Our survey crews measure what a person would feel in offices, waiting rooms and cinemas: warmth, humidity, vibration. Right now they use tripods, which can't sit in a chair and don't fill a seat like a body does. I'd like us to build our own human-shaped sensor mannequin, ten a year, that our workshop can repair.

It should be 1,750 mm tall, stand, or sit on a seat 425 mm high, and stay within 550 mm wide with its arms down. Nothing may stick out round the feet, because it goes where people go. The crew poses it by hand, without tools, and it has to keep the pose, even with an arm straight out in front. Two people carry it up stairs, so under 30 kg before the clients' instruments go in. We start with sensors on the head, forearms and shins, but modules up to 10 mm thick and 50 g should fit almost anywhere on the limbs, with room air around them. The chest carries 2 kg of instruments plus our usual computer (85 x 56 mm board, four M2.5 holes on 58 x 49 mm), and the crew must reach those on site without taking the body apart. It runs 4 hours on its own 5 V battery at 4.5 W.

It's indoor use only, but the public will be around. Any outer edge should survive a 50 N knock. Standing free, it should pass the usual 10 degree tilt test. Where visitors can touch it, the site will give us M6 threads in the floor or a floor plate wherever we ask for them, and then it must take a 100 N push on the chest. Aim for €10,000 each, with any tooling paid off by the first year's ten.

# The design

**A body that air can pass through**

The sensors have to sit at the surface of a body and still feel the room. A closed moulded shell would give the shape, but it shuts the air out, fixes the sensor places, and needs large moulds that ten bodies cannot pay for. I draw the body as slices of acrylic instead, upright in the head and level elsewhere, laser-cut from flat sheet with no tooling. There are 186 of them. With 5 mm sheet at a pitch of 20 mm, the clear gap is 15 mm, so a 10 mm module goes in on a spring clip and can move to another slice.

The 50 N knock sets the sheet. My estimate for the worst limb slice is 52 MPa in 5 mm sheet, against about 70 MPa where acrylic breaks. Stress falls with the square of thickness, so 4 mm would see 81 MPa and 8 mm 20. A third in hand is too little for brittle sheet near visitors, so slices near 52 MPa must be 8 mm, with 12 mm gaps and wider clips. Extruded sheet may be 5% too thick, so I cut slots 6% wider than the sheet, at 5.3 mm. The fingers are longer levers and get 8 mm sheet, or 10 mm for the middle one, which runs on from the forearm and carries the hand.

Each limb's slices are cemented to an upright acrylic comb. Screw holes would weaken the comb, so it has a 2 mm tongue that drops into a groove in the limb's bone, and a 2.5 mm acetal gib slides in on the opposite face to keep it there. Two M3 screws hold the gib. A broken stack comes off downward as a unit, once any link below it is off; at the thigh, the knee's stop pin has to be pulled as well. Left and right limbs use the same slices, turned over.

**Bones sized by a push on the chest**

The slices carry little but themselves and the sensors; a frame carries the figure. The governing case is 100 N at 1,220 mm with the feet screwed down. At the ankles, 117 mm up, that is 100 × 1.10 = 110 N m, or 55 N m a leg. At the knees, 507 mm up, it is 36 N m a leg.

The leg bones are 20 mm square in 6061-T6. The shin's weakest section, low down where cable channel, lightening hole and comb groove meet, has a modulus of about 670 mm³. With 53 N m it sees about 80 MPa, against a yield of about 240. Steel would be stronger than needed and nearly three times as heavy. I mill the bones from plate, flat in the vice, with drums, bar and channel in the same piece. The pelvis covers are curved and full of slots, so I print them in PA12.

**Holding a pose without power**

The figure only has to keep still, so motors would spend money and battery on nothing. Every turning joint is a friction joint set by hand.

Knees, ankles, shoulders, elbows and neck share one kind of pivot, in two sizes: two flat-faced halves, a steel axle, a polymer bush, a phenolic washer and two disc springs. The springs set the clamping force, and the screw only ties the axle to its seat, with thread lock, so posing should not loosen it. At the knee, 2,160 N on a washer of 18.5 mm mean radius gives 12 N m at a friction of 0.3, and the bush flange adds about 2.5. A level shin and foot ask 5. The shoulder holds about 7.5 N m, and an arm straight out asks 4.2.

The hips and waist also carry tilting loads from the whole upper body. Two spaced bearings would do it, but they need length that the pelvis does not have. One crossed-roller ring, 15 mm wide, takes the tilt and leaves a bore for cables. The rings cost much more than a bush, so I use only three. At each hip six springs of 265 N press a washer of 42 mm mean radius: 1,590 × 0.3 × 0.042 = 20 N m. A level leg asks 14.

Friction creeps under a standing load, so hips, knees, ankles and shoulders also get hardened lock pins. Two 5 mm pins at each ankle, 29 mm apart, carry 55 N m as 1,900 N each, with no friction counted. That is about 100 MPa in shear, and 1,900 / (5 × 5.4) = 70 MPa on the aluminium round the pin, against its 240. The single knee pin, at 19 mm radius, sees the same force. The hips and knees have a second pin position for sitting. The shoulder's pin fits only the hanging arm; a raised one rests on friction.

**Sitting on two blocks**

If the thigh slices touched the seat, they would carry the body. A printed block behind each hip drum takes the weight instead. Seated, the hip is level with the knee at 507 mm, and the block reaches 82 mm below it, which gives the 425 mm seat.

**The chest**

A hinged front would leave the crew working between slices. I put computer, hub board and battery on a tray that slides forward on two ball slides and takes seven front slices with it. The hub board ends 53 mm behind the body's axis, so 200 mm of travel brings it 25 mm clear of the chest front. Open, the 2 kg payload puts only 20 × 178 / 76 = 47 N on the two rear slide screws and 67 N on the front two. A magnet holds the tray shut with 15 to 20 N, and the tongue behind it is the drawer's stop when someone pushes the chest. In 2 mm sheet, 24 mm wide, the tongue would bend: 100 × 40 / 16 = 250 MPa. At 2.5 by 40 mm it sees 100 × 40 / 42 = 95 MPa, against a yield of at least 130. The tray's steel tab, 1.5 by 40 mm, sees 100 × 16 / 15 = 107 MPa, against at least 140.

The magnet is no transport lock: a loaded tray rolls out beyond about 25 degrees of forward tilt. A 25 mm hook-and-loop strap therefore comes with the figure. It goes round chest and drawer, under the arms, whenever the figure is lifted or carried.

Five 3 mm cables, one for the head and one for each limb, rise from the hub board in a loop that is gripped at both ends, so the travel never reaches the sockets. Each parts at a keyed plug at the neck or at the root of its limb. In the legs and upper arms they run in channels in the backs of the bones.

**Feet too short for the tilt test**

The centre of mass is about 948 mm up. The heels end 95 mm behind it and the toes 123 mm ahead, so the figure tips at 5.7 degrees backward and 7.4 forward. Sideways, over the outer edges of the pads, it goes at about 8. With both arms and the loaded drawer ahead, the ankles carry 24 N m: the centre is then 24 / (27 × 9.81) = 91 mm ahead of them, 68 mm from the toes, and it tips at about 4. Ten degrees would need 167 mm each way, a foot of 334 mm, or a base plate. The brief rules out anything round the feet, and my 220 mm foot misses the target. So the foot itself must grow, at least 72 mm at the heel and 44 at the toes, with pads 167 mm out at the sides. If the test includes that forward pose, which the buyer has yet to say, the toes need about 110, as the raised arms and the load lift the centre to about 1,000 mm. That leaves nothing over, so the figure must be tilted with 2 kg in its chest, and the hip's load needs a new sum. Three M6 holes in each sole take the site's screws, each inside a steel ring so that tightening seats on metal and not on rubber.

**Building and servicing it**

Bushes go into the bones first, then the slice stacks and gibs, and the stop pins after them, because the one at the knee would block the thigh's stack. The legs are joined and screwed to the pelvis, followed by the waist ring and pelvis shells. The trunk, slides and tray come next, then yoke, arms, neck and head. White caps on O-rings pull out to reach the pivot screws at knees, ankles, elbows and neck.

**Check against the brief**

- Height 1,750 mm: met.
- Width: met, 476 mm across the hands.
- Seat at 425 mm: met on a hard seat. In a cushion the 16 mm wide blocks sink past the 6 mm that keep the slices off it, so they must be wider, sized on the softest seat.
- Nothing round the feet: met as drawn. The back ends 112 mm behind the centre of mass, so heels at 167 would stand out 55 mm, where people can trip. The buyer must see that outline before release.
- Under 30 kg: met on paper as drawn. The budget is 22 kg, and my sum with computer and battery comes nearer 25. Longer feet, thicker slices, wider seat blocks and the shelf must share the other 5, which is still to be summed.
- Posed without tools, and keeps its pose: met by calculation as drawn. At the hips, longer feet and thicker slices must stay within the spare 20 − 14 = 6 N m, and at the shoulders thicker slices within 7.5 − 4.2 = 3.3, which is still to be shown. The lock pins pull out by hand; the friction values are to be tested, with an arm left straight out for four hours. If it sinks, the shoulder needs a pin hole there.
- Modules of 10 mm and 50 g: they fit the 15 mm gaps. In those of 12 the 0.5 mm clip leaves 1.5 mm for air, so a module's reading there is to be tested, as is the clip's grip on 50 g. Five are wired.
- Computer in reach: met.
- 2 kg of instruments in the chest: missed in part. Tray and slides bear them, but the boards fill the tray and there is no mount for instruments yet. It needs a lift-off instrument shelf whose room under the cable loop is to be worked out.
- Four hours: 24 Wh / 4.5 W = 5.3 h before converter losses, met on paper by a new pack. Losses and ageing may take a quarter of it, so a run is to be timed.
- 50 N on any edge: missed, as the margin is too thin in 5 mm. Which slices come near 52 MPa, and whether they clear their neighbours at 8 mm in every pose, is to be worked out; the knock is then to be tested.
- Tilt of 10 degrees: missed. Free, it goes over at 23 N m / 1.4 m = 16 N at the shoulders.
- 100 N on the chest, anchored: met by calculation for the frame and for the drawer's stop. The push on the shut drawer is still to be tested.
- €10,000: not costed; parts and hours must be priced before release. Flat laser-cut slices, shared left and right parts, no moulds and only three rings serve it.
- Repair in your workshop: limb stacks come off singly, but the chest's cemented cage only after drawer, head, arms, yoke and pelvis covers. That job is to be tried.

Two habits follow from the short feet. Posing an arm can ask up to 40 N m, more than the free figure can right, so a second hand holds the shoulder. Longer feet right 25 × 9.81 × 0.167 = 41 N m, so that hand stays. It cannot stand on one leg either; it is lifted between standing and sitting.

The model that follows doesn't have the longer feet, the thicker slices, the wider seat blocks or the instrument shelf yet. These four hold up its release. The carrying strap isn't among its parts either, and is bought separately.

design.py (build123d, millimetres) builds the pieces and their assembly, and ends with product, the parts list, where each made piece names the folder of its shop programs. Its other words: bodies: what moves as one, the first standing still; joins: how the copies of a body hold; joints: a tree, each at 0 in the pose drawn; flexible: thin and springy; stops: copies that meet at the end of a range; cables: drawn only; order: each copy with the way it comes from, and how far; show: about six seconds of the product at work; carries: the load of its use; yearly: how many are made in a year; spec: the ratings, loads, sizes and flows of such a product; drives: what moves each axis; tools: tool points with their payload. Part 1 of 4:

FILE: design.py
"""Sensor mannequin: a white frame, posed by hand, that carries smoke-grey acrylic slices.

The figure faces -y; +x is its left. Bones lie flat in their own coordinates: X runs down the limb from its
upper joint, Y to the back (to the front on a right limb) and Z outward. Side is 1 for left and -1 for right.
"""
import math
from collections import namedtuple

from build123d import *


# ---------------------------------------------------------------- slices and combs
# A slice or finger has to bear a push of 50 N at its edge, and the worst limb slices are still too thin for it; the figure is carried by its drums and bones.
SHEET, GAP, SLOT_SHARE = 5, 15, 1.06
WRIST_SHEET = 10  # the forearm's comb carries the hand: 22 MPa under that push, and 6 when the arm is raised by it
STOUT_SHEET = 8  # the fingers, and the thigh's comb with its free blade: 18 MPa under that push
PITCH = SHEET + GAP
SLOT = SHEET * SLOT_SHARE
ROOM = 0.6  # between a cut edge and the bone that it passes
NOTCH = 8  # a slice sits this deep in its comb
BAY_ROUND = 8  # a thigh slice's window ends round where the slice bends most
EASE = 4  # radius of the relief at a window's corner that carries a heel, or the rim of a cut-back slice
# A limb's comb has a tongue in the bone's outer face. A gib slides in along the inner face and keeps the tongue there, so that every
# slice fits the bone and takes twist on its corners. No screw goes into the acrylic, which is free to grow
TONGUE, TONGUE_PLAY, GROOVE_EAR = 2, 0.3, 3.6  # an ear at each corner of the groove leaves the tongue a flat end to bear on
GIB, GIB_OVER, GIB_HOLE = 2.5, 4, 3.6  # thickness, length past the middle of the end slices, and screw hole
BONE_FIT, GIB_FIT = 0.15, 0.45  # a slice's play at the bone's outer face, and behind the gib, which slides in over the coat
CORE, CORE_FLOOR, CORE_PITCH, CORE_AHEAD = 8, 5, 10, 3  # a row of holes under each gib lightens the bone, ahead of its cable way
T_STEM, T_DEPTH, T_NUT, T_POCKET = 3.3, 15, 6, (5.8, 4.3)  # T-slot for an M3 screw, only snug in its lock nut
EDGE = 0.4  # lead-in of every fitted hole
DOWEL_GRIP = 0.03  # a dowel's seat is cut with an undersize reamer
REAMER_ROOM = 0.7  # a blind hole is drilled this much deeper than it is reamed
SUNK = 0.2  # countersunk heads lie this far under the face

# ---------------------------------------------------------------- skeleton
HIP_Z, LEG_X, THIGH, SHIN, SHIN_LEAN = 858, 94, 351, 392, 5.5
SHOULDER_Z, ARM_X, UPPER_ARM, FOREARM, ARM_LEAN = 1407, 176, 302, 272, 2
NECK_Y = 14
BONE, SLIM_BONE, FOOT_BONE, LAP_GAP = 20, 16, 18, 0.5
BONE_FILLET = 6.5  # where a bar meets its drum
CHANNEL, CHANNEL_DEPTH, CHANNEL_CUTTER = 12, 7, 32  # cable way in the back of the long bones
THIGH_CHANNEL, SHIN_CHANNEL, UPPER_ARM_CHANNEL = (66, 304), (48, 359), (42, 272)
HIP_D, HIP_WIDTH, KNEE_D, ANKLE_D, SHOULDER_D, ELBOW_D = 100, 36, 64, 40, 54, 34
ANKLE_Y = SHIN * math.sin(math.radians(SHIN_LEAN))
ANKLE_Z = HIP_Z - THIGH - SHIN * math.cos(math.radians(SHIN_LEAN))
# Ranges from the straight limb; forward is positive, except at the knee
WAIST_RANGE, NECK_RANGE, SHOULDER_RANGE, ELBOW_RANGE = (-45, 45), (-45, 45), (-30, 120), (0, 110)
HIP_RANGE, KNEE_RANGE, ANKLE_RANGE, DRAWER_TRAVEL = (0, 90), (0, 100), (-15, 15), 200
SITTING = 90  # hips and knees turn this far from standing; the figure stands on both feet or sits, and is lifted in between

# ---------------------------------------------------------------- friction pivots
# An axle is screwed into the seat half. Two disc springs under its head press the bush half onto a friction washer.
# The shim is picked at assembly for the springs' fitted height, and the coat is masked from the friction faces.
# Hardened stop and lock pins bear 100 N at the wrist, at the ankle or on the chest. The figure stands on its lock pins.
# floor: from the seat half's face to the bush's flange; stack: height of the shim and both springs.
Hardware = namedtuple("Hardware", "name axle seat screw screw_length flange floor stack room head cap pin")
LARGE = Hardware("Large", 12, 5, 5, 30, 20, 9, 4.5, 26, 20, 28, 5)
SMALL = Hardware("Small", 10, 4, 4, 25, 18, 7, 3.5, 21, 18, 23, 5)
Disc = namedtuple("Disc", "name outside thickness fitted newtons grams")
Pivot = namedtuple("Pivot", "name size washer bore pin_circle pin_length locks lock_hole spring")  # locks: angles of the lock pins from the stop pin
# lock_hole: in the friction washer, which floats up to 0.5 there (0.4 at the ankle) and must still pass the pin.
KNEE = Pivot("Large", LARGE, 50, 24, 19, 20, (180,), 6.5, Disc("Large", 25, 1.5, 1.75, 2160, 4.4))  # holds 14.5 N m: shin and foot ask 5
# Each ankle holds 15 N m, and 60 when pinned: the upright body asks 4 of each, and 12 with both arms and the loaded drawer ahead.
ANKLE = Pivot("Ankle", LARGE, 37, 18, 14.5, 16, (90, 270), 6, Disc("Ankle", 25, 1.5, 1.65, 2840, 4.4))
ELBOW = Pivot("Small", SMALL, 31, 12, 11.5, 16, (), None, Disc("Small", 20, 0.8, 1, 660, 1.5))  # holds 2.9 N m: a forearm asks 1
SHOULDER = KNEE._replace(spring=Disc("Shoulder", 25, 1, 1.35, 1110, 2.9))  # holds 7.5 N m, which is 13 N at the wrist: an arm asks 4.2
NECK = ELBOW._replace(spring=Disc("Neck", 20, 0.5, 0.75, 235, 0.9))  # holds 1 N m
PIVOTS = (KNEE, ANKLE, ELBOW, SHOULDER, NECK)
WASHER, RECESS, BUSH_WALL, AXLE_HEAD = 1.5, 1, 1, 2.5
PIN_PROUD, PIN_PLAY = 4.5, 0.4
SHOULDER_LOCK = -45  # the lock pin lies this far ahead of the comb
LOCK_DEPTH, HIP_LOCK_DEPTH, LOCK_LEAD = 7, 5, 1.2  # a lock pin reaches this far into the other half, where it meets the floor of its hole
KNOCK_OUT = 3  # a hole in the knee's inner face lets a wire push out the standing lock pin
LOCK_HEAD, LOCK_PROUD = (8, 3), 2.5  # fingernails go under a lock pin's head
CORD, CORD_GROOVE = 1, 1.3  # of every O-ring
LOCK_COLLAR, LOCK_GLAND = (8, 3), 0.75  # an O-ring under a collar grips each lock pin with about 5 N, pushed home or drawn back
CAP, CAP_PLAY, CAP_GLAND, CAP_HOOK = 3, 0.15, 0.85, 2.5  # an O-ring keeps each cap with about 20 N; a hook goes into its hole

# ---------------------------------------------------------------- crossed-roller rings (THK RU66 and RU85)
Ring = namedtuple("Ring", "bore outside width inner_circle outer_circle screw counterbore inner_shoulder outer_shoulder")
HIP_RING = Ring(35, 95, 15, 45, 83, 4, (8, 4.4), 58, 74)
WAIST_RING = Ring(55, 120, 15, 65, 105, 5, (9.5, 5.4), 77, 93)
RING_PILOT, GREASE_HOLE = 2, (3, 2)

# ---------------------------------------------------------------- hips
HIP_FACE = BONE - HIP_WIDTH + RING_PILOT  # where the ring seats in the thigh
HIP_RING_X = LEG_X + HIP_FACE - HIP_RING.width
HIP_WALL, HIP_PEG_ANGLE, HIP_CABLE_ANGLE = 4, 45, 22.5
HIP_SCREW_ANGLES = [a for a in range(0, 360, 45) if a % 180 != HIP_PEG_ANGLE]
PEG_D, PEG_HEAD, PEG_SEAT, HIP_LOCK_D, HIP_SLEEVE = 7.9, 10, 6, 4, 5.5
PRESSURE_RING, PRESSURE_GAP = 14.5, 1
CHEEK, CHEEK_R, CHEEK_SPIGOT, CHEEK_BORE, CHEEK_TOP = 15, 48, 4, 28, (24, 28)
CHEEK_BOSS = WASHER + PRESSURE_RING + PRESSURE_GAP
CHEEK_X = HIP_RING_X - CHEEK_BOSS - CHEEK / 2
CHEEK_SCREW_Y = 15
Coil = namedtuple("Coil", "wire outer coils free fitted")
DRAG_SPRING, DRAG_SCREW = Coil(2, 10, 3, 15.5, 13), (12, 10)  # 265 N; each stands on a set screw, which is turned with the pelvis shells off
HIP_SPRING_ANGLES = range(30, 360, 60)  # six hold 20 N m, which is 27 N at the ankle: a level leg asks 14
HIP_SPRING_CIRCLE, GUIDE_D, GUIDE_SEAT = 38.3, 6, 8
HIP_SPRING_SEAT = CHEEK - DRAG_SCREW[1]
# A block behind each hip drum takes the seated figure's weight, 425 mm over the soles, and keeps the thigh slices off the seat.
SEAT, SEAT_ENDS, SEAT_ROOT, SEAT_CORNER = 82, (-42, 30), (-30, 26), 8  # behind the hip's axis, and down the thigh from it
SEAT_WIDTH, SEAT_SCREW_ANGLES, SEAT_GRIP = HIP_WIDTH - BONE, (78, 102), 12

# ---------------------------------------------------------------- waist
PELVIS_Z, RING_Z, PELVIS_TOP, BASE_Z, BASE_TOP = 922, 934, 945.5, 946.5, 960.5
PELVIS_D, PELVIS_BOSS, WAIST_BORE = 126, 52, 24
WAIST_PIN_CIRCLE, WAIST_PIN_D, WAIST_PIN_LENGTH = 19.5, 6, 20
DRAG_Y, DRAG_LOBE, DRAG_PAD = 68.5, 19, (10, 6)  # one drag spring holds 4.5 N m: drawing an arm forward by the wrist asks 2.4

# ---------------------------------------------------------------- trunk
BASE_FRONT, BASE_REAR, BASE_CORNER = (98, -76), (80, 88), 5
BASE_POCKET, BASE_FLOOR = (80, -48, 40), 5  # under the waist plate
FRAME_AT, FRAME_TOE, FRAME_LENGTH, POST = (68.5, 4.5), 8.5, 148, 20
BEAM_Z, BAY_Z, FRAME_TOP, FRAME_FILLET, FRAME_HOLE_Z = 1183, (1224, 1330), 1378, 12, 1265
FRAME_TOP_SCREW, FRAME_DECK_SCREW = 35, 30  # from the middle of a side frame
YOKE_X, YOKE_Y, YOKE_TOP, YOKE_CORNER, YOKE_ROUND = 92, (-52, 62), 1430.5, 9, 10
YOKE_WALL, YOKE_END, YOKE_ROOF, YOKE_BOSS, YOKE_FILLET, NECK_BOSS = 4, 9, 5, 16, 8.5, (36, 16)
YOKE_CORE, YOKE_CORE_IN = (16, 42), 12.5  # a hole lightens each rear corner
EAR_Y, EAR_D, EAR, SHOULDER_HOLLOW, SHOULDER_DOWEL = 33.5, 14, 8, (39, 42), 23.3
SHOULDER_LENGTH = ARM_X - BONE - LAP_GAP - YOKE_X
SHOULDER_CABLE = (110, 28)  # angle and distance from the arm
COLLAR_SCREW, COLLAR_SPACER, NECK_CABLE_Y, CABLE_HOLE, CABLE_SLEEVE = (79, 5), 10, 45, 8, 14
CLEAT, CLEAT_WAIST, CLEAT_X, CLEAT_SCREW_Z = 22, 10, 68, 1413  # cleats tie the ends of the shoulder slices to the yoke
BRANCH_PLUG, LEG_BRANCH_X, LEG_PLUG_Z, ARM_PLUG_IN = (7, 20), 4, 875, 4  # each branch parts at the root of its limb, and its plug passes every cable hole
SHELL_WALL, SHELL_TOP, SHELL_SCREW_Y, SHELL_SCREW_Z, SHELL_RIB = 2.5, 940.5, CHEEK_R + 2.5, 876, (15, 7)
SHELL_PAD, SHELL_PAD_Z = (10, 20, 18), 873  # each shell is screwed to the cheeks through two pads
SHELL_SLOT = SLOT + 0.3  # as printed
SHELL_FRONT = [(-52, HIP_Z), (-52, 880), (-55, 896), (-65, 917), (-76, SHELL_TOP)]
SHELL_REAR = [(52, HIP_Z), (54, 875), (68, 898), (83, 918), (88, SHELL_TOP)]
SHELL_SIDE = [(51, 895), (56, 908), (72, 921), (98, SHELL_TOP)]
TENON, TENON_X, TENON_DEPTH, HIP_SLICE_EDGE = 10, 25, (6.5, 3.5), 69  # two tenons keep the free ends of a pelvis slice short
TENON_ROUND = 1  # at the roots, where the tenons alone carry a slice
# Each half of the waist slice lies on a ledge of its shell and is held by four screws, whose heads are sunk under the turning plate
LEDGE, LEDGE_WIDTH, WAIST_LAP, WAIST_LUG = 2.5, 14, 8, 18
WAIST_SCREWS = {way: [(side * x, y) for x, y in places for side in (1, -1)] for way, places in ((-1, [(80, -14), (50, -65)]), (1, [(77, 14), (42, 77)]))}
WAIST_SCREW_HOLE, WAIST_SCREW_SEAT = 4, (7.5, 2.4)
INSERT, INSERT_HOLE, INSERT_BOSS = (4, 4), 6.5, (9, 9)  # M3 heat-set insert: diameter and length; depth of its hole; its boss

# ---------------------------------------------------------------- chest drawer
DECK, DECK_Y, DECK_WING, DECK_WINDOW = 5, (-58, 60), 41, 76
SLIDE_LENGTH, SLIDE_HEIGHT, SLIDE_WIDTH, SLIDE_X, SLIDE_Y, SLIDE_Z = 200, 27, 19, 45, -3, 1220
SLIDE_FIXED_HOLES, SLIDE_MOVING_HOLES, SLIDE_BACK, SLIDE_ACCESS = (-38, 38), (-72, 28), 1.5, 8.5
SLIDE_THREAD = 6
CLINCH = (4.2, 6.3, 1.5)  # hole, body and height of an M3 self-clinching nut
CRADLE, CRADLE_Y, CRADLE_TOP, CRADLE_SCREWS, CATCH_WIDTH = 2.5, (-52, 52), 1230, [(x, y) for x in (-14, 14) for y in (-44, 44)], 40  # the catch is the drawer's stop: 95 MPa under 100 N on the chest
ANGLE, ANGLE_LENGTH, ANGLE_SCREW = (20, 25, 4), 146, (12, 61)
ANGLE_Y = SLIDE_Y + sum(SLIDE_MOVING_HOLES) / 2
ANGLE_X = SLIDE_X - SLIDE_WIDTH - ANGLE[2]
TRAY, TRAY_Z, TRAY_X, TRAY_Y, TRAY_TAB = 1.5, 1239, 46, (-91, 59.5), 22
TRAY_HOLE = 5.5  # the play round the M4 screws sets the slides parallel and the tab on its magnet
MAGNET, MAGNET_Z = (10, 3), 1224
BATTERY, BATTERY_Y, BATTERY_FOAM = (40, 92, 23), -6, (20, 70, 3)
STRAP, STRAP_WIDTH, STRAP_FOOT, STRAP_DEPTH = 1, 20, 12, BATTERY[2] + 2  # it squeezes the foam by a third
STRAP_LIP, STRAP_LIP_X = (30, 14), BATTERY[0] / 2 + 0.2  # two lips keep the pack in the middle
BATTERY_SOCKET, BATTERY_SOCKET_X, BATTERY_SOCKETS = (7.4, 7, 5.8), -14.7, {"out": 3.2, "in": -3.2}  # beside the strap, over and under the pack's middle
JACK_AT, JACK_THREAD, JACK_LUG = (-22, 1293), 8, 16  # 5.5 x 2.1 supply socket, M8 x 1; its plug goes in between two slices of the shut drawer
PLUG, PLUG_TONGUE, COMPUTER_INLET = (11, 10, 7), (6.9, 5, 1.8), (-31, -25, (8, 6, 3))  # micro-USB
HEADER, ADAPTOR_WALL, ADAPTOR_LIFT, ADAPTOR_SOCKET = (-10, 24.5, (50, 5, 8.5)), 1, 2.5, (7, 4, 4)
PLUG_GRIP = 0.04  # the contacts of the supply plug and of the adaptor are this tight
SWITCH_AT, SWITCH_CUT, TRAY_CABLE = (11.5, -73), (19.2, 12.9), (-13.5, -73)
GROMMET = (7, 10, 13, 1.5)  # bore, groove, lip and its thickness
TIE_Y, TIE_HALF, TIE_FRONT, TIE_RIM, BRANCH_D = -40, 36, -92, 9, 3  # the branches are held near the middle of the drawer's travel
STAY_HALF, STAY_POST = 46, (4.5, 20, 6)  # and again over their sockets; across flats, height and stud of the two posts
CABLE_CLIP = (8, 10, 5)
BOARD, STANDOFF = 1.6, 8
COMPUTER, COMPUTER_Y, COMPUTER_HOLES = (85, 56), -37, [(x, y) for x in (-39, 19) for y in (-24.5, 24.5)]  # 58 x 49 pattern
HUB, HUB_Y, HUB_HOLES = (88, 56), 25, [(x, y) for x in (-40, 40) for y in (-24, 24)]
HUB_BRANCH_X, HUB_BRANCH_Y = (-26, -13, 0, 13, 26), 22
HUB_SOCKETS = {"battery": (-35, -12), "switch": (-22, -22), "computer": (6, -22), "bus": (26, -22)}
SENSOR, SENSOR_SOCKET = (20, 34), (0, 13.7)
SENSOR_CLIP, SENSOR_INSET = (18, 12, 0.5), 3.3  # a spring clip under each sensor board pushes onto the edge of any slice
DRAWER_HALF, DRAWER_BACK = 63, -92
EDGE_COMB_X, EDGE_COMB_Y, EDGE_COMB_ROOT = 54, (-99, -86), -95  # a comb behind each end ties the drawer's slices, which then share a push
DRAWER_POST, DRAWER_BAR, DRAWER_FILLET, DRAWER_SCREWS = (8, 10), 10.5, 3.2, (1213, 1313)
DRAWER_POST_Y = ANGLE_Y - ANGLE_SCREW[1]

# ---------------------------------------------------------------- neck and head
BRIDGE, NECK_POST, NECK_POST_X, NECK_POST_SCREW, COLLAR_WINDOW = (76, 32), 12, 30, 8, 86
HEAD_ORIGIN, HEAD_LEAN = (-60, 1535), 13  # back face of the head plate, at the jaw
HEAD_PLATE = [(30, -12), (87, 132), (87, 158), (74, 172), (68, 134)]  # half width, distance up the plate
HEAD_WINDOW = [(23, 2), (56, 86)]
HEAD_LAP, HEAD_SCREWS, HEAD_SEAT = (112, 112, 112, 112, 138), (96, 122), (84, 160)
HEAD_SENSOR, HEAD_CLIP = (64, 1652), (38, 1605)
HEAD = [  # outlines (y, z), from the middle slice outward
    [(-7, 1749.5), (-52, 1739), (-79, 1709), (-86, 1665), (-87, 1636), (-83, 1617), (-91, 1594), (-101, 1572), (-95, 1563), (-86, 1557), (-87, 1544), (-82, 1529),
     (-79, 1510), (-64, 1502), (-32, 1518), (10, 1548), (50, 1572), (77, 1610), (84, 1655), (69, 1708), (36, 1741)],
    [(-7, 1748), (-53, 1737), (-79, 1708), (-85, 1662), (-85, 1636), (-77, 1615), (-81, 1585), (-81, 1550), (-75, 1520), (-60, 1506), (-30, 1521), (10, 1549),
     (49, 1573), (75, 1611), (81, 1655), (67, 1706), (35, 1738)],
    [(-7, 1742), (-52, 1732), (-77, 1704), (-82, 1660), (-81, 1635), (-76, 1613), (-78, 1585), (-73, 1552), (-63, 1528), (-46, 1520), (-20, 1532), (12, 1554),
     (46, 1577), (69, 1613), (75, 1655), (62, 1700), (32, 1730)],
    [(-8, 1730), (-48, 1723), (-68, 1696), (-72, 1650), (-70, 1612), (-64, 1578), (-51, 1550), (-32, 1543), (-5, 1556), (32, 1582), (55, 1616), (61, 1653),
     (50, 1691), (25, 1719)],
    [(-13, 1706), (-38, 1699), (-51, 1673), (-51, 1632), (-43, 1600), (-26, 1586), (0, 1596), (22, 1620), (29, 1652), (15, 1688)],
]

# ---------------------------------------------------------------- limb slices
# first: from the joint to the first slice; face: the bone's outer face; depth: its thickness; window: front and back of the
# window that passes the lower drum and the cable, and the depth of two bays that lighten the slice; rows: centre outward, centre
# backward and mean radius of each slice; oval: depth over width; relief: slices cut back (front, back) to clear the next link;
# edge: the comb's outer edge; screws: of the gib; clips: where the cable is held; sensor: the slice that carries a sensor board,
# and where; sheet: the comb's thickness; eased: slices whose window has a round relief on the side that is cut back.
Limb = namedtuple("Limb", "name first face depth window rows oval relief edge tongue screws clips sensor sheet eased", defaults=(SHEET, ()))
THIGH_LIMB = Limb(
    "Thigh", 68, BONE, BONE, (-32.5, 32.5, 22),
    [(4, -3, 74), (4, -2, 72), (4, -5, 72), (4, -7, 71), (3, -8, 71), (3, -9, 70), (2, -8, 69), (1, -8, 67), (0, -7, 65), (-1, -7, 63), (-2, -6, 62), (-3, -5, 60), (-4, -3, 58)],
    1.1, {1: (-56, None), 13: (None, 52)},
    [(-49, 30), (-42, 48), (-19, 60), (25, 64), (118, 62), (192, 59), (267, 52), (315, 47)], (80, 296), (138, 238), (98, 258), None, STOUT_SHEET)
SHIN_LIMB = Limb(
    "Shin", 45, -LAP_GAP, BONE, (-20.5, 20.5, 0),
    [(2, 7, 54), (3, 8, 55), (3, 9, 55), (3, 10, 55), (3, 11, 54), (4, 10, 53), (5, 9, 51), (5, 7, 48), (6, 5, 46), (6, 4, 44), (6, 4, 42), (6, 3, 40), (5, 3, 39), (3, 2, 37),
     (2, 1, 36), (2, 1, 35), (1, 0, 34)],
    1.1, {1: (None, 29), 2: (None, 46)},
    [(36, 48), (80, 51), (122, 50), (218, 42), (295, 33), (371, 28)], (60, 350), (155, 255), (78,), (4, (-37, 10)), eased=(1,))
UPPER_ARM_LIMB = Limb(
    "Upper arm", 33, -LAP_GAP, BONE, (-17.5, 17.5, 0),
    [(-3, 8, 45), (-3, 8, 45), (-3, 8, 45), (-2, 7, 45), (-1, 7, 44), (0, 7, 44), (1, 7, 44), (2, 7, 44), (3, 6, 44), (4, 6, 44), (4, 5, 43), (5, 4, 43), (5, 2, 42)],
    1, {13: (-30, None)},
    [(-29, 7), (-20, 22), (10, 35), (78, 39), (188, 42), (262, 44), (286, 39), (294, 26)], (45, 262), (103, 203), (83, 223), None)
FOREARM_LIMB = Limb(
    "Forearm", 25, SLIM_BONE, SLIM_BONE, (-SLIM_BONE / 2 - ROOM, 14, 0),
    [(11, 0, 39), (11, 0, 38), (11, 0, 37), (11, -1, 37), (11, -1, 36), (12, -1, 35), (13, -2, 34), (14, -3, 33), (15, -3, 33), (15, -4, 33), (16, -4, 32), (17, -5, 32), (17, -5, 31)],
    1, {1: (-14, None), 2: (-28, None)},
    [(8, 26), (12, 40), (30, 46), (143, 43), (247, 43), (272, 45)], (36, 256), (95, 195), (35,), (3, (-13, 0)), WRIST_SHEET, eased=(1,))
LIMB_FULLNESS = 2.15
GROIN_FULLNESS = 2.5  # the top thigh slice is rounder at its inner front corner, which passes the pelvis when the figure sits
GIBS = {"Thigh": "Short gib", "Upper arm": "Short gib", "Shin": "Long gib", "Forearm": "Slim gib"}
COMB_STANDOFF = 8  # a comb stands this far off the hip and shoulder drums

# ---------------------------------------------------------------- hands: points are (down the forearm, outward)
PALM_LEVELS, PALM, PALM_ROOT = (303, 318, 333), (24, 62, -41, 37), 45
MIDDLE_FINGER = [(300, 53), (335, 55), (362, 50), (389, 31), (409, 9)], [(402, 3), (380, 16), (356, 26), (330, 28), (300, 26), (277, 19)]
FINGERS = {  # places across the hand, back edge, palm edge
    "Finger": ((-14, 14), [(296, 52), (335, 55), (360, 49), (385, 31), (403, 9)], [(396, 3), (376, 17), (354, 26), (330, 28), (296, 29)]),
    "Little finger": ((27,), [(296, 51), (335, 53), (357, 47), (376, 33), (390, 17)], [(383, 11), (368, 22), (350, 28), (328, 30), (296, 31)]),
    "Thumb": ((-28,), [(296, 51), (320, 52), (339, 50), (354, 40), (368, 30)], [(363, 22), (348, 26), (332, 28), (314, 29), (296, 31)]),
}

# ---------------------------------------------------------------- feet: y from the ankle
# The pads reach to the ends of the feet. Free on them the figure rights itself with 23 N m backward and 30 forward and tips at 5.7
# degrees; posing an arm asks up to 40, so a second hand holds the shoulder. Wherever people can touch it, each sole is screwed from
# above to the site's floor or floor plate with three M6 cap screws, which are the site's; it then bears 100 N on the chest.
PAD, SOLE, SOLE_INSET = 2, 8, (4, 1)  # the sole lies this far inside the lowest slice, at its sides and its ends
SOLE_TOP = PAD + SOLE
FOOT = [(-160, 60, 43), (-129, 60, 40), (-93, 56, 35), (-57, 52, 31)]  # toe, heel, half width
FOOT_SHAPE = [(0.64, 0.05), (1, 0.27), (0.92, 0.55), (0.8, 0.82), (0.52, 0.965)]  # shares of the half width and the length
FOOT_TOE, FOOT_POST_SCREWS, FOOT_COMB_SCREWS = (48, 18), (0, -40), (-68, -108)
TOE_PAD, HEEL_PAD = -124, 26
ANCHORS, ANCHOR_ACCESS = [(0, 40), (-15, -138), (15, -138)], 12  # each lies within a pad, and the slices over it pass screw and key
ANCHOR_RING, ANCHOR_ROOM = (13, 7, 1.8), 16  # the screw squeezes the pad by a tenth, and then seats this ring on the floor
SOLE_WINDOW = (17.5, 14, (-44, 20))  # off the middle, width and ends

# ---------------------------------------------------------------- trunk slices: half width, front, rear, fullness
PELVIS_FIRST = 823
PELVIS = [(44, -50, 60), (46, -60, 74), (47, -62, 84), (47, -62, 90), (40, -66, 94)]  # front and rear pieces between the hips
PELVIS_COMB = [58, 67, 74, 80, 86, 92, 95]  # its front edge at each of those slices, at the widest, and at the top
HIP_SLICE, WAIST_SLICE = (99, -82, 104, 4), (126, -102, 106, 3)
TORSO_FIRST = PELVIS_FIRST + 7 * PITCH
TORSO = [(123, -103, 104, 2.8), (120, -104, 102, 2.7), (117, -105, 100, 2.6), (115, -106, 99, 2.6), (114, -107, 98, 2.6), (113, -108, 98, 2.6), (113, -109, 98, 2.6),
         (114, -110, 99, 2.6), (115, -111, 101, 2.5), (116, -113, 103, 2.5), (117, -115, 106, 2.4), (118, -117, 109, 2.4), (119, -120, 112, 2.4), (120, -122, 114, 2.4),
         (121, -122, 114, 2.4), (122, -121, 114, 2.4), (123, -119, 113, 2.4), (123, -116, 112, 2.4), (123, -112, 110, 2.4), (123, -108, 109, 2.4), (122, -101, 106, 2.6)]
DRAWER_LEVELS = range(13, 20)
TORSO_WINDOW, TORSO_BULGE = ((90.6, -71), (68.1, 80), 3, 1), (78, 25)  # the window passes over the side frames
TORSO_COMBS = {"front": (62, 12), "rear": (66, 21), "side": (80.6, 21)}  # inner edge, number of slices
JAMB_X, JAMB_INNER, JAMB_SET_BACK, JAMB_LEVELS = 74.5, 71.5, 3, range(12, 21)  # a comb at each side of the drawer ties the open slices
COMB_SET_BACK, COMB_SCREW = 7, {"front": 69, "rear": 80}
SHOULDER_SLICES = [(118, -92, 103, 2.6), (114, -82, 97, 2.6), (108, -71, 89, 2.6)]  # front and rear pieces beside the yoke
COLLAR = [(98, -58, 82, 2.2), (72, -48, 74, 2), (53, -40, 68, 2)]
SHOULDER_FIRST = TORSO_FIRST + len(TORSO) * PITCH

# ---------------------------------------------------------------- holes
# kind: drilled, sunk (for a countersunk screw of size d), tapped, reamed, flat (counterbored), milled or bored
Drilling = namedtuple("Drilling", "kind at along d depth through", defaults=(False,))
THREAD_PITCH = {2.5: 0.45, 3: 0.5, 4: 0.7, 5: 0.8, 6: 1, 8: 1, 12: 1.75}  # M8 is the fine one
TAP_DRILL = {2.5: 2.05, 3: 2.5, 4: 3.3, 5: 4.2, 6: 5, 8: 7, 12: 10.2}
CLEARANCE = {2.5: 2.9, 3: 3.4, 4: 4.5, 5: 5.5, 6: 6.6}
UP, DOWN = (0, 0, 1), (0, 0, -1)
LOW = (Align.CENTER, Align.CENTER, Align.MIN)


def countersink(screw):
    """Diameter of the 90 degree countersink for an ISO 10642 head."""
    return 2.24 * screw + 2 * SUNK


def drilled_size(hole):
    """Diameter and full depth that the drill leaves, ahead of a tap or reamer."""
    if hole.kind == "tapped":
        return TAP_DRILL[hole.d], hole.depth + (0 if hole.through else 2 * THREAD_PITCH[hole.d])
    if hole.kind == "reamed":
        return round(hole.d - 0.2, 1), hole.depth + (0 if hole.through else REAMER_ROOM)
    return CLEARANCE[hole.d] if hole.kind == "sunk" else hole.d, hole.depth


def drill(holes):
    """Cuts the holes into the part that is being built."""
    for hole in holes:
        with Locations(Plane(hole.at, z_dir=hole.along)):
            d, depth = drilled_size(hole)
            Cylinder(d / 2, depth, align=LOW, mode=Mode.SUBTRACT)
            if hole.kind in ("tapped", "reamed"):
                Cylinder(hole.d / 2, hole.depth, align=LOW, mode=Mode.SUBTRACT)
            if hole.kind in ("reamed", "bored"):
                Cone(hole.d / 2 + EDGE, hole.d / 2, EDGE, align=LOW, mode=Mode.SUBTRACT)
            if hole.kind == "sunk":
                Cone(countersink(hole.d) / 2, d / 2, (countersink(hole.d) - d) / 2, align=LOW, mode=Mode.SUBTRACT)


def polar(radius, angle, z=0, x=0, side=1):
    return x + radius * math.cos(math.radians(angle)), side * radius * math.sin(math.radians(angle)), z


def between(rows, x):
    """The second column of the rows at x, on straight lines between them."""
    (x0, y0), (x1, y1) = next(((a, b) for a, b in zip(rows, rows[1:]) if x <= b[0]), rows[-2:])
    return y0 + (y1 - y0) * (x - x0) / (x1 - x0)


# ================================================================ sketches that several pieces use
def box_2d(x0, x1, y0, y1, mode=Mode.ADD, corner=0):
    with Locations(((x0 + x1) / 2, (y0 + y1) / 2)):
        if corner:
            RectangleRounded(abs(x1 - x0), abs(y1 - y0), corner, mode=mode)
        else:
            Rectangle(abs(x1 - x0), abs(y1 - y0), mode=mode)


def disc(d, x=0, y=0):
    with BuildSketch() as sketch:
        with Locations((x, y)):
            Circle(d / 2)
    return sketch.sketch


def oval(x0, x1, y0, y1, middle=0, front=2, back=2, corner=None):
    """Four conics, widest at y = middle. A fullness of 2 is an ellipse; 4 is nearly square. corner: another fullness at x0, y0."""
    centre = (x0 + x1) / 2
    with BuildSketch() as sketch:
        with BuildLine():
            for x, y, fullness in ((x0, y0, corner or front), (x1, y0, front), (x0, y1, back), (x1, y1, back)):
                shoulder = 2 ** (-1 / fullness)
                Bezier((x, middle), (x, y), (centre, y), weights=[1, (2 * shoulder - 1) / (2 - 2 * shoulder), 1])
        make_face()
    return sketch.sketch


def trunk_oval(row, middle=0):
    half, front, rear, fullness = row
    return oval(-half, half, front, rear, middle, fullness, fullness)


def trapezoid(front, rear, corner, rear_corner=None):
    with BuildSketch() as sketch:
        Polygon((-front[0], front[1]), front, rear, (-rear[0], rear[1]), align=None)
        fillet(sketch.vertices().group_by(Axis.Y)[0], corner)
        fillet(sketch.vertices().group_by(Axis.Y)[-1], rear_corner or corner)
    return sketch.sketch


def t_slot(x, y, angle):
    """Cuts a T-slot into the sketch, from the edge at x, y in the direction of the angle."""
    with Locations(Location((x, y, 0), angle)):
        SlotOverall(2 * T_DEPTH, T_STEM, mode=Mode.SUBTRACT)
        box_2d(T_NUT, T_NUT + T_POCKET[1], -T_POCKET[0] / 2, T_POCKET[0] / 2, Mode.SUBTRACT)


def ease_corner(x, y, angle):
    """Cuts a round relief through a window's corner at x, y; the angle points into the window."""
    with Locations(Vector(x, y) + polar(EASE, angle)):
        Circle(EASE, mode=Mode.SUBTRACT)


def stop_groove(radius, pin, start, end, x=0, side=1):
    """The arc in which a stop pin runs from angle start to end, where it meets the groove's ends."""
    short = math.degrees((PIN_PLAY / 2 - 0.01) / radius)
    with BuildSketch() as sketch:
        with BuildLine(mode=Mode.PRIVATE):
            arc = CenterArc((x, 0), radius, side * (start + short), side * (end - start - 2 * short))
        SlotArc(arc, pin + PIN_PLAY)
    return sketch.sketch


def raise_2d(sketch, z0, z1, mode=Mode.ADD):
    extrude(Pos(0, 0, z0) * sketch, abs(z1 - z0), dir=UP if z1 > z0 else DOWN, mode=mode)


def inside_corners(sketch):
    """The vertices at which an outline turns inward."""
    face = sketch.face()
    ring = lambda v: [face.is_inside(Vector(v) + polar(0.2, a)) for a in range(5, 360, 15)]
    return [v for v in sketch.vertices() if sum(ring(v)) > 13]


def bone_outline(length, top, bottom, width):
    """A bar between two drums."""
    with BuildSketch() as sketch:
        box_2d(0, length, -width / 2, width / 2)
        Circle(top / 2)
        if bottom:
            with Locations((length, 0)):
                Circle(bottom / 2)
        fillet(inside_corners(sketch), BONE_FILLET)
    return sketch.sketch


def gland_holes(at, along, pin):
    """The seats of a lock pin's collar and, under it, of its O-ring."""
    return [Drilling("flat", at, along, LOCK_COLLAR[0] + 0.1, LOCK_COLLAR[1]), Drilling("flat", at, along, pin + 2 * LOCK_GLAND, LOCK_COLLAR[1] + CORD_GROOVE)]


def seat_holes(pivot, frame, thickness):
    """The seat half of a pivot. The frame lies on its face, with Z toward the bush half and X toward the stop pin."""
    size, into = pivot.size, tuple(-frame.z_dir)
    at = lambda radius, depth, angle=0: tuple(frame.from_local_coords(polar(radius, angle, -depth)))
    reach = size.screw_length - axle_top(size) + SUNK
    holes = [Drilling("milled", at(0, 0), into, pivot.washer + 0.4, RECESS),
             Drilling("bored", at(0, RECESS), into, size.axle, size.seat - RECESS),
             Drilling("tapped", at(0, size.seat), into, size.screw, round(reach - size.seat + 1.6 * THREAD_PITCH[size.screw], 1)),
             Drilling("reamed", at(pivot.pin_circle, RECESS), into, size.pin - DOWEL_GRIP, pivot.pin_length - PIN_PROUD - RECESS)]
    for angle in pivot.locks:
        holes += [Drilling("reamed", at(pivot.pin_circle, RECESS, angle), into, size.pin, thickness - RECESS, True),
                  *gland_holes(at(pivot.pin_circle, thickness, angle), tuple(frame.z_dir), size.pin)]
    return holes


def seat_frame(x, z, pin_angle, side=1):
    return Plane((x, 0, z), x_dir=polar(1, pin_angle, side=side), z_dir=DOWN)


def lock_holes(pivot, x, pin_angles, side):
    """Where the lock pins end in the bush half. The stop pin then stands at one of the pin_angles."""
    return [Drilling("reamed", polar(pivot.pin_circle, angle + a, -LAP_GAP, x, side), DOWN, pivot.size.pin, LOCK_DEPTH - REAMER_ROOM) for angle in pin_angles for a in pivot.locks]


def bush_holes(pivot, x, pin_angles=(), side=1):
    """The bush half of a pivot, which lies under z = -LAP_GAP and is closed by a cap."""
    size, back = pivot.size, -LAP_GAP - BONE
    holes = [Drilling("bored", (x, 0, back), UP, size.cap, CAP),
             Drilling("milled", (x, 0, back + CAP), UP, size.room, -back - CAP - size.floor),
             Drilling("reamed", (x, 0, -size.floor), UP, size.axle + 2 * BUSH_WALL, size.floor - LAP_GAP, True)]
    return holes + lock_holes(pivot, x, pin_angles, side)


def axle_top(size):
    return size.floor + BUSH_WALL + size.stack + AXLE_HEAD


def shim_height(pivot):
    return round(pivot.size.stack - 2 * pivot.spring.fitted, 1)


GROOVE_FLOOR = -PIN_PROUD - 0.5


def comb_groove(limb):
    start, end = limb.tongue[0] - TONGUE_PLAY + GROOVE_EAR / 2, limb.tongue[1] + TONGUE_PLAY - GROOVE_EAR / 2
    with BuildSketch() as sketch:
        box_2d(start, end, -limb.sheet * SLOT_SHARE / 2, limb.sheet * SLOT_SHARE / 2)
        with Locations((start, 0), (end, 0)):
            SlotCenterToCenter(limb.sheet, GROOVE_EAR, rotation=90)
    return sketch.sketch


def channel(limb, ends, side):
    with BuildSketch() as sketch:
        with Locations((sum(ends) / 2, side * (BONE / 2 - CHANNEL_DEPTH + CHANNEL_CUTTER / 2))):
            SlotCenterToCenter(ends[1] - ends[0], CHANNEL_CUTTER)
    return Pos(0, 0, limb.face - (BONE + CHANNEL) / 2) * sketch.sketch


def level(limb, n):
    return limb.first + (n - 1) * PITCH


def gib_holes(limb, side=0):
    """The threads for the gib, and the holes that it covers. They lie in the middle of a bone that fits both sides."""
    inner, row = limb.face - limb.depth, range(limb.first + CORE_PITCH, level(limb, len(limb.rows)), CORE_PITCH)
    return [Drilling("tapped", (x, 0, inner), UP, 3, 6.5) if x in limb.screws else Drilling("flat", (x, -side * CORE_AHEAD, inner), UP, CORE, limb.depth - CORE_FLOOR) for x in row]


# ================================================================ bones: aluminium, milled and coated white
def thigh_outline():
    return bone_outline(THIGH, HIP_D, KNEE_D, BONE)


def thigh_holes(side):
    ring, circle = HIP_RING, HIP_RING.outer_circle / 2
    return [Drilling("bored", (0, 0, BONE - HIP_WIDTH), UP, ring.outside, RING_PILOT),
            Drilling("milled", (0, 0, HIP_FACE), UP, ring.outer_shoulder - 2, BONE - HIP_WALL - HIP_FACE),
            *[Drilling("tapped", polar(circle, a, HIP_FACE, side=side), UP, ring.screw, 11) for a in HIP_SCREW_ANGLES],
            Drilling("reamed", polar(circle, HIP_PEG_ANGLE, HIP_FACE, side=side), UP, HIP_LOCK_D, PEG_SEAT + 0.5),
            Drilling("reamed", polar(circle, HIP_PEG_ANGLE + 180, HIP_FACE, side=side), UP, HIP_LOCK_D, BONE - HIP_FACE, True),
            *gland_holes(polar(circle, HIP_PEG_ANGLE + 180, BONE, side=side), DOWN, HIP_LOCK_D),
            *[Drilling("tapped", polar(HIP_D / 2, a, -SEAT_WIDTH / 2, side=side), polar(-1, a, side=side), 4, 9.5) for a in SEAT_SCREW_ANGLES],
            *seat_holes(KNEE, seat_frame(THIGH, 0, 180), BONE), *gib_holes(THIGH_LIMB, side),
            Drilling("drilled", polar(HIP_D / 2, HIP_CABLE_ANGLE, BONE / 2, side=side), polar(-1, HIP_CABLE_ANGLE, side=side), CABLE_HOLE, 16)]


def make_thigh(side):
    with BuildPart() as part:
        raise_2d(thigh_outline(), 0, BONE)
        raise_2d(disc(HIP_D), 0, BONE - HIP_WIDTH)
        raise_2d(comb_groove(THIGH_LIMB), BONE, BONE - TONGUE, Mode.SUBTRACT)
        raise_2d(channel(THIGH_LIMB, THIGH_CHANNEL, side), 0, CHANNEL, Mode.SUBTRACT)
        drill(thigh_holes(side))
    return part.part


def seat_block_holes():
    return [Drilling("drilled", polar(HIP_D / 2 + SEAT_GRIP, a), polar(-1, a), CLEARANCE[4], SEAT_GRIP + 1) for a in SEAT_SCREW_ANGLES]


def make_seat_block():
    """It is printed, and lies as on the left thigh; the right thigh takes it turned over"""
    with BuildPart() as part:
        with BuildSketch() as sketch:
            Polygon(*[(x, HIP_D / 4) for x in SEAT_ROOT], *[(x, SEAT) for x in SEAT_ENDS[::-1]], align=None)
            fillet(sketch.vertices().group_by(Axis.Y)[-1], SEAT_CORNER)
            Circle(HIP_D / 2, mode=Mode.SUBTRACT)
        extrude(amount=SEAT_WIDTH / 2, both=True)
        drill(seat_block_holes())
        drill([Drilling("flat", hole.at, -Vector(hole.along), 8, SEAT) for hole in seat_block_holes()])
    return part.part


def shin_outline():
    return bone_outline(SHIN, KNEE_D, ANKLE_D, BONE)


def shin_grooves(side):
    return [stop_groove(KNEE.pin_circle, LARGE.pin, 180 - KNEE_RANGE[1], 180 - KNEE_RANGE[0], 0, side),
            stop_groove(ANKLE.pin_circle, LARGE.pin, -SHIN_LEAN - ANKLE_RANGE[1], -SHIN_LEAN - ANKLE_RANGE[0], SHIN, side)]


def shin_holes(side):
    return [*bush_holes(KNEE, 0, [180 - SHIN_LEAN - bend for bend in (0, SITTING)], side), *bush_holes(ANKLE, SHIN, [-SHIN_LEAN], side), *gib_holes(SHIN_LIMB, side),
            Drilling("drilled", polar(KNEE.pin_circle, -SHIN_LEAN, -LAP_GAP - BONE, side=side), UP, KNOCK_OUT, BONE - LOCK_DEPTH + REAMER_ROOM, True)]


def make_shin(side):
    with BuildPart() as part:
        raise_2d(shin_outline(), -LAP_GAP, -LAP_GAP - BONE)
        raise_2d(comb_groove(SHIN_LIMB), -LAP_GAP, -LAP_GAP - TONGUE, Mode.SUBTRACT)
        for groove in shin_grooves(side):
            raise_2d(groove, -LAP_GAP, GROOVE_FLOOR, Mode.SUBTRACT)
        raise_2d(channel(SHIN_LIMB, SHIN_CHANNEL, side), 0, CHANNEL, Mode.SUBTRACT)
        drill(shin_holes(side))
    return part.part


FOOT_POST = ANKLE_Z - SOLE_TOP


def foot_post_outline(side):
    with BuildSketch() as sketch:
        add(bone_outline(FOOT_POST, ANKLE_D, 0, SLIM_BONE))
        box_2d(FOOT_POST - FOOT_TOE[1], FOOT_POST, -side * FOOT_TOE[0], 0)
        fillet(inside_corners(sketch), BONE_FILLET)
    return sketch.sketch


def foot_post_holes(side):
    return [*seat_holes(ANKLE, seat_frame(0, 0, 0), FOOT_BONE),
            *[Drilling("tapped", (FOOT_POST, side * y, FOOT_BONE / 2), (-1, 0, 0), 4, 13.5) for y in FOOT_POST_SCREWS]]


def make_foot_post(side):
    with BuildPart() as part:
        raise_2d(foot_post_outline(side), 0, FOOT_BONE)
        drill(foot_post_holes(side))
    return part.part


def upper_arm_outline():
    return bone_outline(UPPER_ARM, SHOULDER_D, ELBOW_D, BONE)


def elbow_groove(side):
    return stop_groove(ELBOW.pin_circle, SMALL.pin, -ELBOW_RANGE[1], -ELBOW_RANGE[0], UPPER_ARM, side)


def shoulder_frame(side):
    return seat_frame(0, -LAP_GAP - BONE, SHOULDER_LOCK + 180, side)


def upper_arm_holes(side):
    return [*seat_holes(SHOULDER, shoulder_frame(side), BONE), *bush_holes(ELBOW, UPPER_ARM), *gib_holes(UPPER_ARM_LIMB, side)]


def make_upper_arm(side):
    with BuildPart() as part:
        raise_2d(upper_arm_outline(), -LAP_GAP, -LAP_GAP - BONE)
        raise_2d(comb_groove(UPPER_ARM_LIMB), -LAP_GAP, -LAP_GAP - TONGUE, Mode.SUBTRACT)
        raise_2d(elbow_groove(side), -LAP_GAP, GROOVE_FLOOR, Mode.SUBTRACT)
        raise_2d(channel(UPPER_ARM_LIMB, UPPER_ARM_CHANNEL, side), 0, CHANNEL, Mode.SUBTRACT)
        drill(upper_arm_holes(side))
    return part.part


def forearm_outline():
    return bone_outline(FOREARM, ELBOW_D, 0, SLIM_BONE)


def forearm_holes():
    return [*seat_holes(ELBOW, seat_frame(0, 0, 0), SLIM_BONE), *gib_holes(FOREARM_LIMB)]


def make_forearm():
    with BuildPart() as part:
        raise_2d(forearm_outline(), 0, SLIM_BONE)
        raise_2d(comb_groove(FOREARM_LIMB), SLIM_BONE, SLIM_BONE - TONGUE, Mode.SUBTRACT)
        drill(forearm_holes())
    return part.part


def shoulder_flange():
    with BuildSketch() as sketch:
        Circle(SHOULDER_D / 2)
        SlotCenterToCenter(2 * EAR_Y, EAR_D, rotation=90)
        fillet(inside_corners(sketch), BONE_FILLET)
    return sketch.sketch


def shoulder_groove(side):
    pin = SHOULDER_LOCK + 180
    return stop_groove(SHOULDER.pin_circle, LARGE.pin, pin - SHOULDER_RANGE[1], pin - SHOULDER_RANGE[0], 0, side)


def shoulder_holes(side):
    back, (hollow, depth), (angle, inward) = -SHOULDER_LENGTH, SHOULDER_HOLLOW, SHOULDER_CABLE
    return [Drilling("milled", (0, 0, back), UP, hollow, depth),
            Drilling("flat", (0, 0, back + depth), UP, LARGE.room, SHOULDER_LENGTH - depth - LARGE.floor),
            Drilling("reamed", (0, 0, -LARGE.floor), UP, LARGE.axle + 2 * BUSH_WALL, LARGE.floor - LAP_GAP, True),
            *lock_holes(SHOULDER, 0, [SHOULDER_LOCK + 180 + ARM_LEAN], side),
            *[Drilling("drilled", (0, y, back), UP, CLEARANCE[5], EAR, True) for y in (-EAR_Y, EAR_Y)],
            Drilling("reamed", (SHOULDER_DOWEL, 0, back), UP, 4, 6),
            Drilling("drilled", polar(SHOULDER_D / 2, angle, -inward, side=side), polar(-1, angle, side=side), CABLE_HOLE, 10)]


def make_shoulder(side):
    with BuildPart() as part:
        raise_2d(disc(SHOULDER_D), -LAP_GAP, -SHOULDER_LENGTH)
        raise_2d(shoulder_flange(), -SHOULDER_LENGTH, EAR - SHOULDER_LENGTH)
        raise_2d(shoulder_groove(side), -LAP_GAP, GROOVE_FLOOR, Mode.SUBTRACT)
        drill(shoulder_holes(side))
    return part.part


# ================================================================ pelvis
def cheek_outline():
    with BuildSketch() as sketch:
        Circle(CHEEK_R)
        half = [(0, CHEEK_R), (-CHEEK_TOP[0], CHEEK_R), (HIP_Z - PELVIS_Z, CHEEK_TOP[1])]
        Polygon(*half, *[(x, -y) for x, y in half[::-1]], align=None)
    return sketch.sketch


def cheek_holes():
    """Z = 0 is the face toward the leg, under the pressure ring."""
    ring, top = HIP_RING, HIP_Z - PELVIS_Z
    return [Drilling("milled", (0, 0, CHEEK_BOSS + CHEEK_SPIGOT), DOWN, CHEEK_BORE, CHEEK_SPIGOT + CHEEK_BOSS + CHEEK, True),
            *[Drilling("drilled", polar(ring.inner_circle / 2, a, CHEEK_BOSS), DOWN, CLEARANCE[ring.screw], CHEEK_BOSS + CHEEK, True) for a in range(0, 360, 45)],
            *[Drilling("tapped", polar(HIP_SPRING_CIRCLE, a, -CHEEK), UP, DRAG_SCREW[0], CHEEK, True) for a in HIP_SPRING_ANGLES],
            *[Drilling("reamed", polar(HIP_SPRING_CIRCLE, a), DOWN, GUIDE_D - DOWEL_GRIP, GUIDE_SEAT) for a in (0, 180)],
            *[Drilling("tapped", (top, y, -CHEEK / 2), (1, 0, 0), 5, 12) for y in (-CHEEK_SCREW_Y, CHEEK_SCREW_Y)],
            Drilling("reamed", (top, 0, -CHEEK / 2), (1, 0, 0), 4 - DOWEL_GRIP, 6),
            *[Drilling("tapped", (HIP_Z - SHELL_SCREW_Z, way * CHEEK_R, -CHEEK / 2), (0, -way, 0), 3, 6.5) for way in (-1, 1)]]


def make_hip_cheek():
    with BuildPart() as part:
        raise_2d(cheek_outline(), 0, -CHEEK)
        raise_2d(disc(HIP_RING.inner_shoulder), 0, CHEEK_BOSS)
        raise_2d(disc(HIP_RING.bore - 0.02), CHEEK_BOSS, CHEEK_BOSS + CHEEK_SPIGOT)
        chamfer(part.edges().sort_by(Axis.Z)[-1], EDGE)
        drill(cheek_holes())
    return part.part


HIP_GROOVE = PEG_HEAD - HIP_RING.counterbore[1] - WASHER + 0.5


def hip_groove():
    return stop_groove(HIP_RING.outer_circle / 2, PEG_D, HIP_PEG_ANGLE - HIP_RANGE[1], HIP_PEG_ANGLE - HIP_RANGE[0])


def hip_lock_places():
    """The lock pin finds a hole with the leg straight, and one for sitting."""
    return [polar(HIP_RING.outer_circle / 2, 180 + HIP_PEG_ANGLE - bend, PRESSURE_RING) for bend in (0, SITTING)]


def pressure_ring_holes():
    seat = DRAG_SPRING.fitted - HIP_SPRING_SEAT - PRESSURE_GAP
    return [*[Drilling("flat", polar(HIP_SPRING_CIRCLE, a), UP, DRAG_SPRING.outer + 1, seat) for a in HIP_SPRING_ANGLES],
            *[Drilling("flat", polar(HIP_SPRING_CIRCLE, a), UP, GUIDE_D + 0.2, GUIDE_SEAT) for a in (0, 180)],
            *[Drilling("flat", at, DOWN, HIP_LOCK_D + 0.3, HIP_LOCK_DEPTH) for at in hip_lock_places()]]


PRESSURE_BORE = HIP_RING.inner_shoulder + 1


def make_hip_pressure_ring():
    with BuildPart() as part:
        Cylinder(HIP_RING.outside / 2, PRESSURE_RING, align=LOW)
        Cylinder(PRESSURE_BORE / 2, PRESSURE_RING, align=LOW, mode=Mode.SUBTRACT)
        chamfer(part.edges().filter_by(GeomType.CIRCLE), EDGE)
        raise_2d(hip_groove(), PRESSURE_RING, PRESSURE_RING - HIP_GROOVE, Mode.SUBTRACT)
        drill(pressure_ring_holes())
    return part.part


def pelvis_outline():
    with BuildSketch() as sketch:
        Circle(PELVIS_D / 2)
        with Locations((0, DRAG_Y / 2)):
            SlotCenterToCenter(DRAG_Y, DRAG_LOBE, rotation=90)
        fillet(inside_corners(sketch), BONE_FILLET)
    return sketch.sketch


def annulus(outside, inside):
    with BuildSketch() as sketch:
        Circle(outside / 2)
        Circle(inside / 2, mode=Mode.SUBTRACT)
    return sketch.sketch


RELIEF = 1  # under the race that turns

PELVIS_HEIGHT, PELVIS_SEAT = PELVIS_TOP - PELVIS_Z, RING_Z - PELVIS_Z
PELVIS_RELIEF_D = WAIST_RING.outer_shoulder + 6
WAIST_PIN_SEAT = WAIST_PIN_LENGTH - PIN_PROUD - (BASE_Z - PELVIS_TOP)


def pelvis_holes():
    ring = WAIST_RING
    return [Drilling("milled", (0, 0, PELVIS_HEIGHT), DOWN, WAIST_BORE, PELVIS_HEIGHT, True),
            *[Drilling("tapped", polar(ring.outer_circle / 2, a, PELVIS_SEAT), DOWN, ring.screw, PELVIS_SEAT, True) for a in range(0, 360, 45)],
            *[Drilling("sunk", (x, y, PELVIS_SEAT - RELIEF), DOWN, 5, PELVIS_SEAT - RELIEF, True) for x in (CHEEK_X, -CHEEK_X) for y in (-CHEEK_SCREW_Y, CHEEK_SCREW_Y)],
            Drilling("reamed", (0, -WAIST_PIN_CIRCLE, PELVIS_HEIGHT), DOWN, WAIST_PIN_D - DOWEL_GRIP, WAIST_PIN_SEAT),
            *[Drilling("reamed", (x, 0, 0), UP, 4, 6) for x in (CHEEK_X, -CHEEK_X)],
            Drilling("drilled", (0, DRAG_Y, PELVIS_HEIGHT), DOWN, TAP_DRILL[DRAG_SCREW[0]], PELVIS_HEIGHT, True),
            Drilling("tapped", (0, DRAG_Y, 0), UP, DRAG_SCREW[0], 9)]


def make_pelvis_plate():
    with BuildPart() as part:
        raise_2d(pelvis_outline(), 0, PELVIS_HEIGHT)
        raise_2d(annulus(WAIST_RING.outside, PELVIS_BOSS), PELVIS_HEIGHT, PELVIS_SEAT, Mode.SUBTRACT)
        raise_2d(annulus(PELVIS_RELIEF_D, PELVIS_BOSS), PELVIS_SEAT, PELVIS_SEAT - RELIEF, Mode.SUBTRACT)
        chamfer([e for e in part.edges().filter_by(GeomType.CIRCLE).group_by(Axis.Z)[-1] if abs(e.radius - WAIST_RING.outside / 2) < 0.01], EDGE)
        drill(pelvis_holes())
    return part.part


def pelvis_form(wall):
    """The pelvis from the side, from the front and from above, each set in by the wall."""
    front, rear = [(y + wall, z) for y, z in SHELL_FRONT], [(y - wall, z) for y, z in SHELL_REAR]
    flank = [(x - wall * (1 + min(k, 2) / 4), z) for k, (x, z) in enumerate(SHELL_SIDE)]
    above, below = SHELL_TOP + 5, HIP_Z - 60
    with BuildPart() as part:
        with BuildSketch(Plane.YZ):
            with BuildLine():
                Spline(front, tangents=[(0, 1), (-0.45, 1)])
                Spline(rear, tangents=[(0, 1), (0.1, 1)])
                ThreePointArc(front[0], (0, HIP_Z + front[0][0]), rear[0])
                Polyline(front[-1], (front[-1][0] - 2, above), (rear[-1][0] + 1, above), rear[-1])
            make_face()
        extrude(amount=2 * BASE_FRONT[0], both=True)
        with BuildSketch(Plane.XZ):
            with BuildLine():
                for way in (-1, 1):
                    Spline([(way * x, z) for x, z in flank], tangents=[(0, 1), (way * 1.3, 1)])
                    Polyline((way * flank[-1][0], SHELL_TOP), (way * (flank[-1][0] + 6), above), (0, above))
                    Polyline((way * flank[0][0], flank[0][1]), (way * flank[0][0], below), (0, below))
            make_face()
        extrude(amount=2 * BASE_REAR[1], both=True, mode=Mode.INTERSECT)
        raise_2d(trapezoid((BASE_FRONT[0] - wall, BASE_FRONT[1] + wall), (BASE_REAR[0] - wall, BASE_REAR[1] - wall), BASE_CORNER), below, SHELL_TOP + wall, Mode.INTERSECT)
    return part.part


def shell_y(way, z):
    """Where the shell's front (-1) or rear (1) lies at the height z."""
    rows = SHELL_FRONT if way < 0 else SHELL_REAR
    if z < HIP_Z:
        return way * math.sqrt(rows[0][0] ** 2 - (HIP_Z - z) ** 2)
    return between([(h, y) for y, h in rows], z)


def pelvis_seat(way, n):
    """The inner edge of a pelvis slice, just clear of the shell, and the end of its tenons."""
    z = PELVIS_FIRST + (n - 1) * PITCH
    clear = way * (round(max(abs(shell_y(way, z + h)) for h in (-SHEET / 2, SHEET / 2))) + 1)
    return clear, way * (round(min(abs(shell_y(way, z + h)) for h in (-SHEET / 2, SHEET / 2))) - TENON_DEPTH[n > len(PELVIS)])


def waist_window(inset, room):
    """The opening inside the shells' rim; it passes the pelvis plate with this much room."""
    with BuildSketch() as sketch:
        add(trapezoid((BASE_FRONT[0] - inset, BASE_FRONT[1] + inset), (BASE_REAR[0] - inset, BASE_REAR[1] - inset), BASE_CORNER))
        Circle(PELVIS_D / 2 + room)
        with Locations((0, DRAG_Y / 2)):
            SlotCenterToCenter(DRAG_Y, DRAG_LOBE + 2 * room, rotation=90)
    return sketch.sketch


def make_pelvis_shell(way):
    """Front (-1) or rear (1) half of the white pelvis. Slots in its ribs take the pelvis slices, grooves in its flanks the widest, and its ledge the waist slice."""
    grooves = lambda edge: [(side * (edge + 20), 0, PELVIS_FIRST + len(PELVIS) * PITCH + (SHELL_SLOT - SHEET) / 2) for side in (1, -1)]
    with BuildPart() as part:
        add(pelvis_form(0))
        with BuildPart(mode=Mode.SUBTRACT):
            add(pelvis_form(SHELL_WALL))
            with BuildPart(mode=Mode.SUBTRACT):  # ribs, screw pads, the beads behind the grooves, ledge and bosses
                with Locations([(x, 0, HIP_Z - 60) for x in (-TENON_X, TENON_X)]):
                    Box(SHELL_RIB[0], 200, PELVIS_Z - 12 - HIP_Z + 60, align=LOW)
                add(pelvis_form(SHELL_WALL + SHELL_RIB[1]), mode=Mode.SUBTRACT)
                with Locations([(x, way * (CHEEK_R + SHELL_PAD[1] / 2), SHELL_PAD_Z) for x in (-CHEEK_X, CHEEK_X)]):
                    Box(*SHELL_PAD)
                with Locations(grooves(HIP_SLICE_EDGE - ROOM - SHELL_WALL)):
                    Box(40, 200, SHELL_SLOT + 2 * SHELL_WALL)
                raise_2d(base_outline() - waist_window(LEDGE_WIDTH, ROOM), SHELL_TOP - LEDGE, SHELL_TOP + SHELL_WALL)
                with Locations([(x, y, SHELL_TOP - INSERT_BOSS[1]) for x, y in WAIST_SCREWS[way]]):
                    Cylinder(INSERT_BOSS[0] / 2, INSERT_BOSS[1] + SHELL_WALL, align=LOW)
        with Locations([(side * (TENON_X + SHELL_RIB[0] / 2 + 50), 0, HIP_Z) for side in (1, -1)]):
            Cylinder(HIP_RING.outside / 2 + 0.8, 100, rotation=(0, 90, 0), mode=Mode.SUBTRACT)
        split(bisect_by=Plane((0, way * 0.15, 0), z_dir=(0, way, 0)))
        for n in range(1, len(PELVIS) + 2):
            with Locations([(x, pelvis_seat(way, n)[1] + way * 19.7, PELVIS_FIRST + (n - 1) * PITCH - SHEET / 2) for x in (-TENON_X, TENON_X)]):
                Box(TENON + ROOM, 40, SHELL_SLOT, align=LOW, mode=Mode.SUBTRACT)
        with Locations(grooves(HIP_SLICE_EDGE - ROOM)):
            Box(40, 200, SHELL_SLOT, mode=Mode.SUBTRACT)
        drill([Drilling("drilled", (x, way * 60, SHELL_SCREW_Z), (0, -way, 0), CLEARANCE[3], 13) for x in (-CHEEK_X, CHEEK_X)])
        drill([Drilling("flat", (x, way * 60, SHELL_SCREW_Z), (0, -way, 0), 6.4, 60 - SHELL_SCREW_Y) for x in (-CHEEK_X, CHEEK_X)])
        drill([Drilling("flat", (x, y, SHELL_TOP), DOWN, INSERT[0], INSERT_HOLE) for x, y in WAIST_SCREWS[way]])
    return part.part
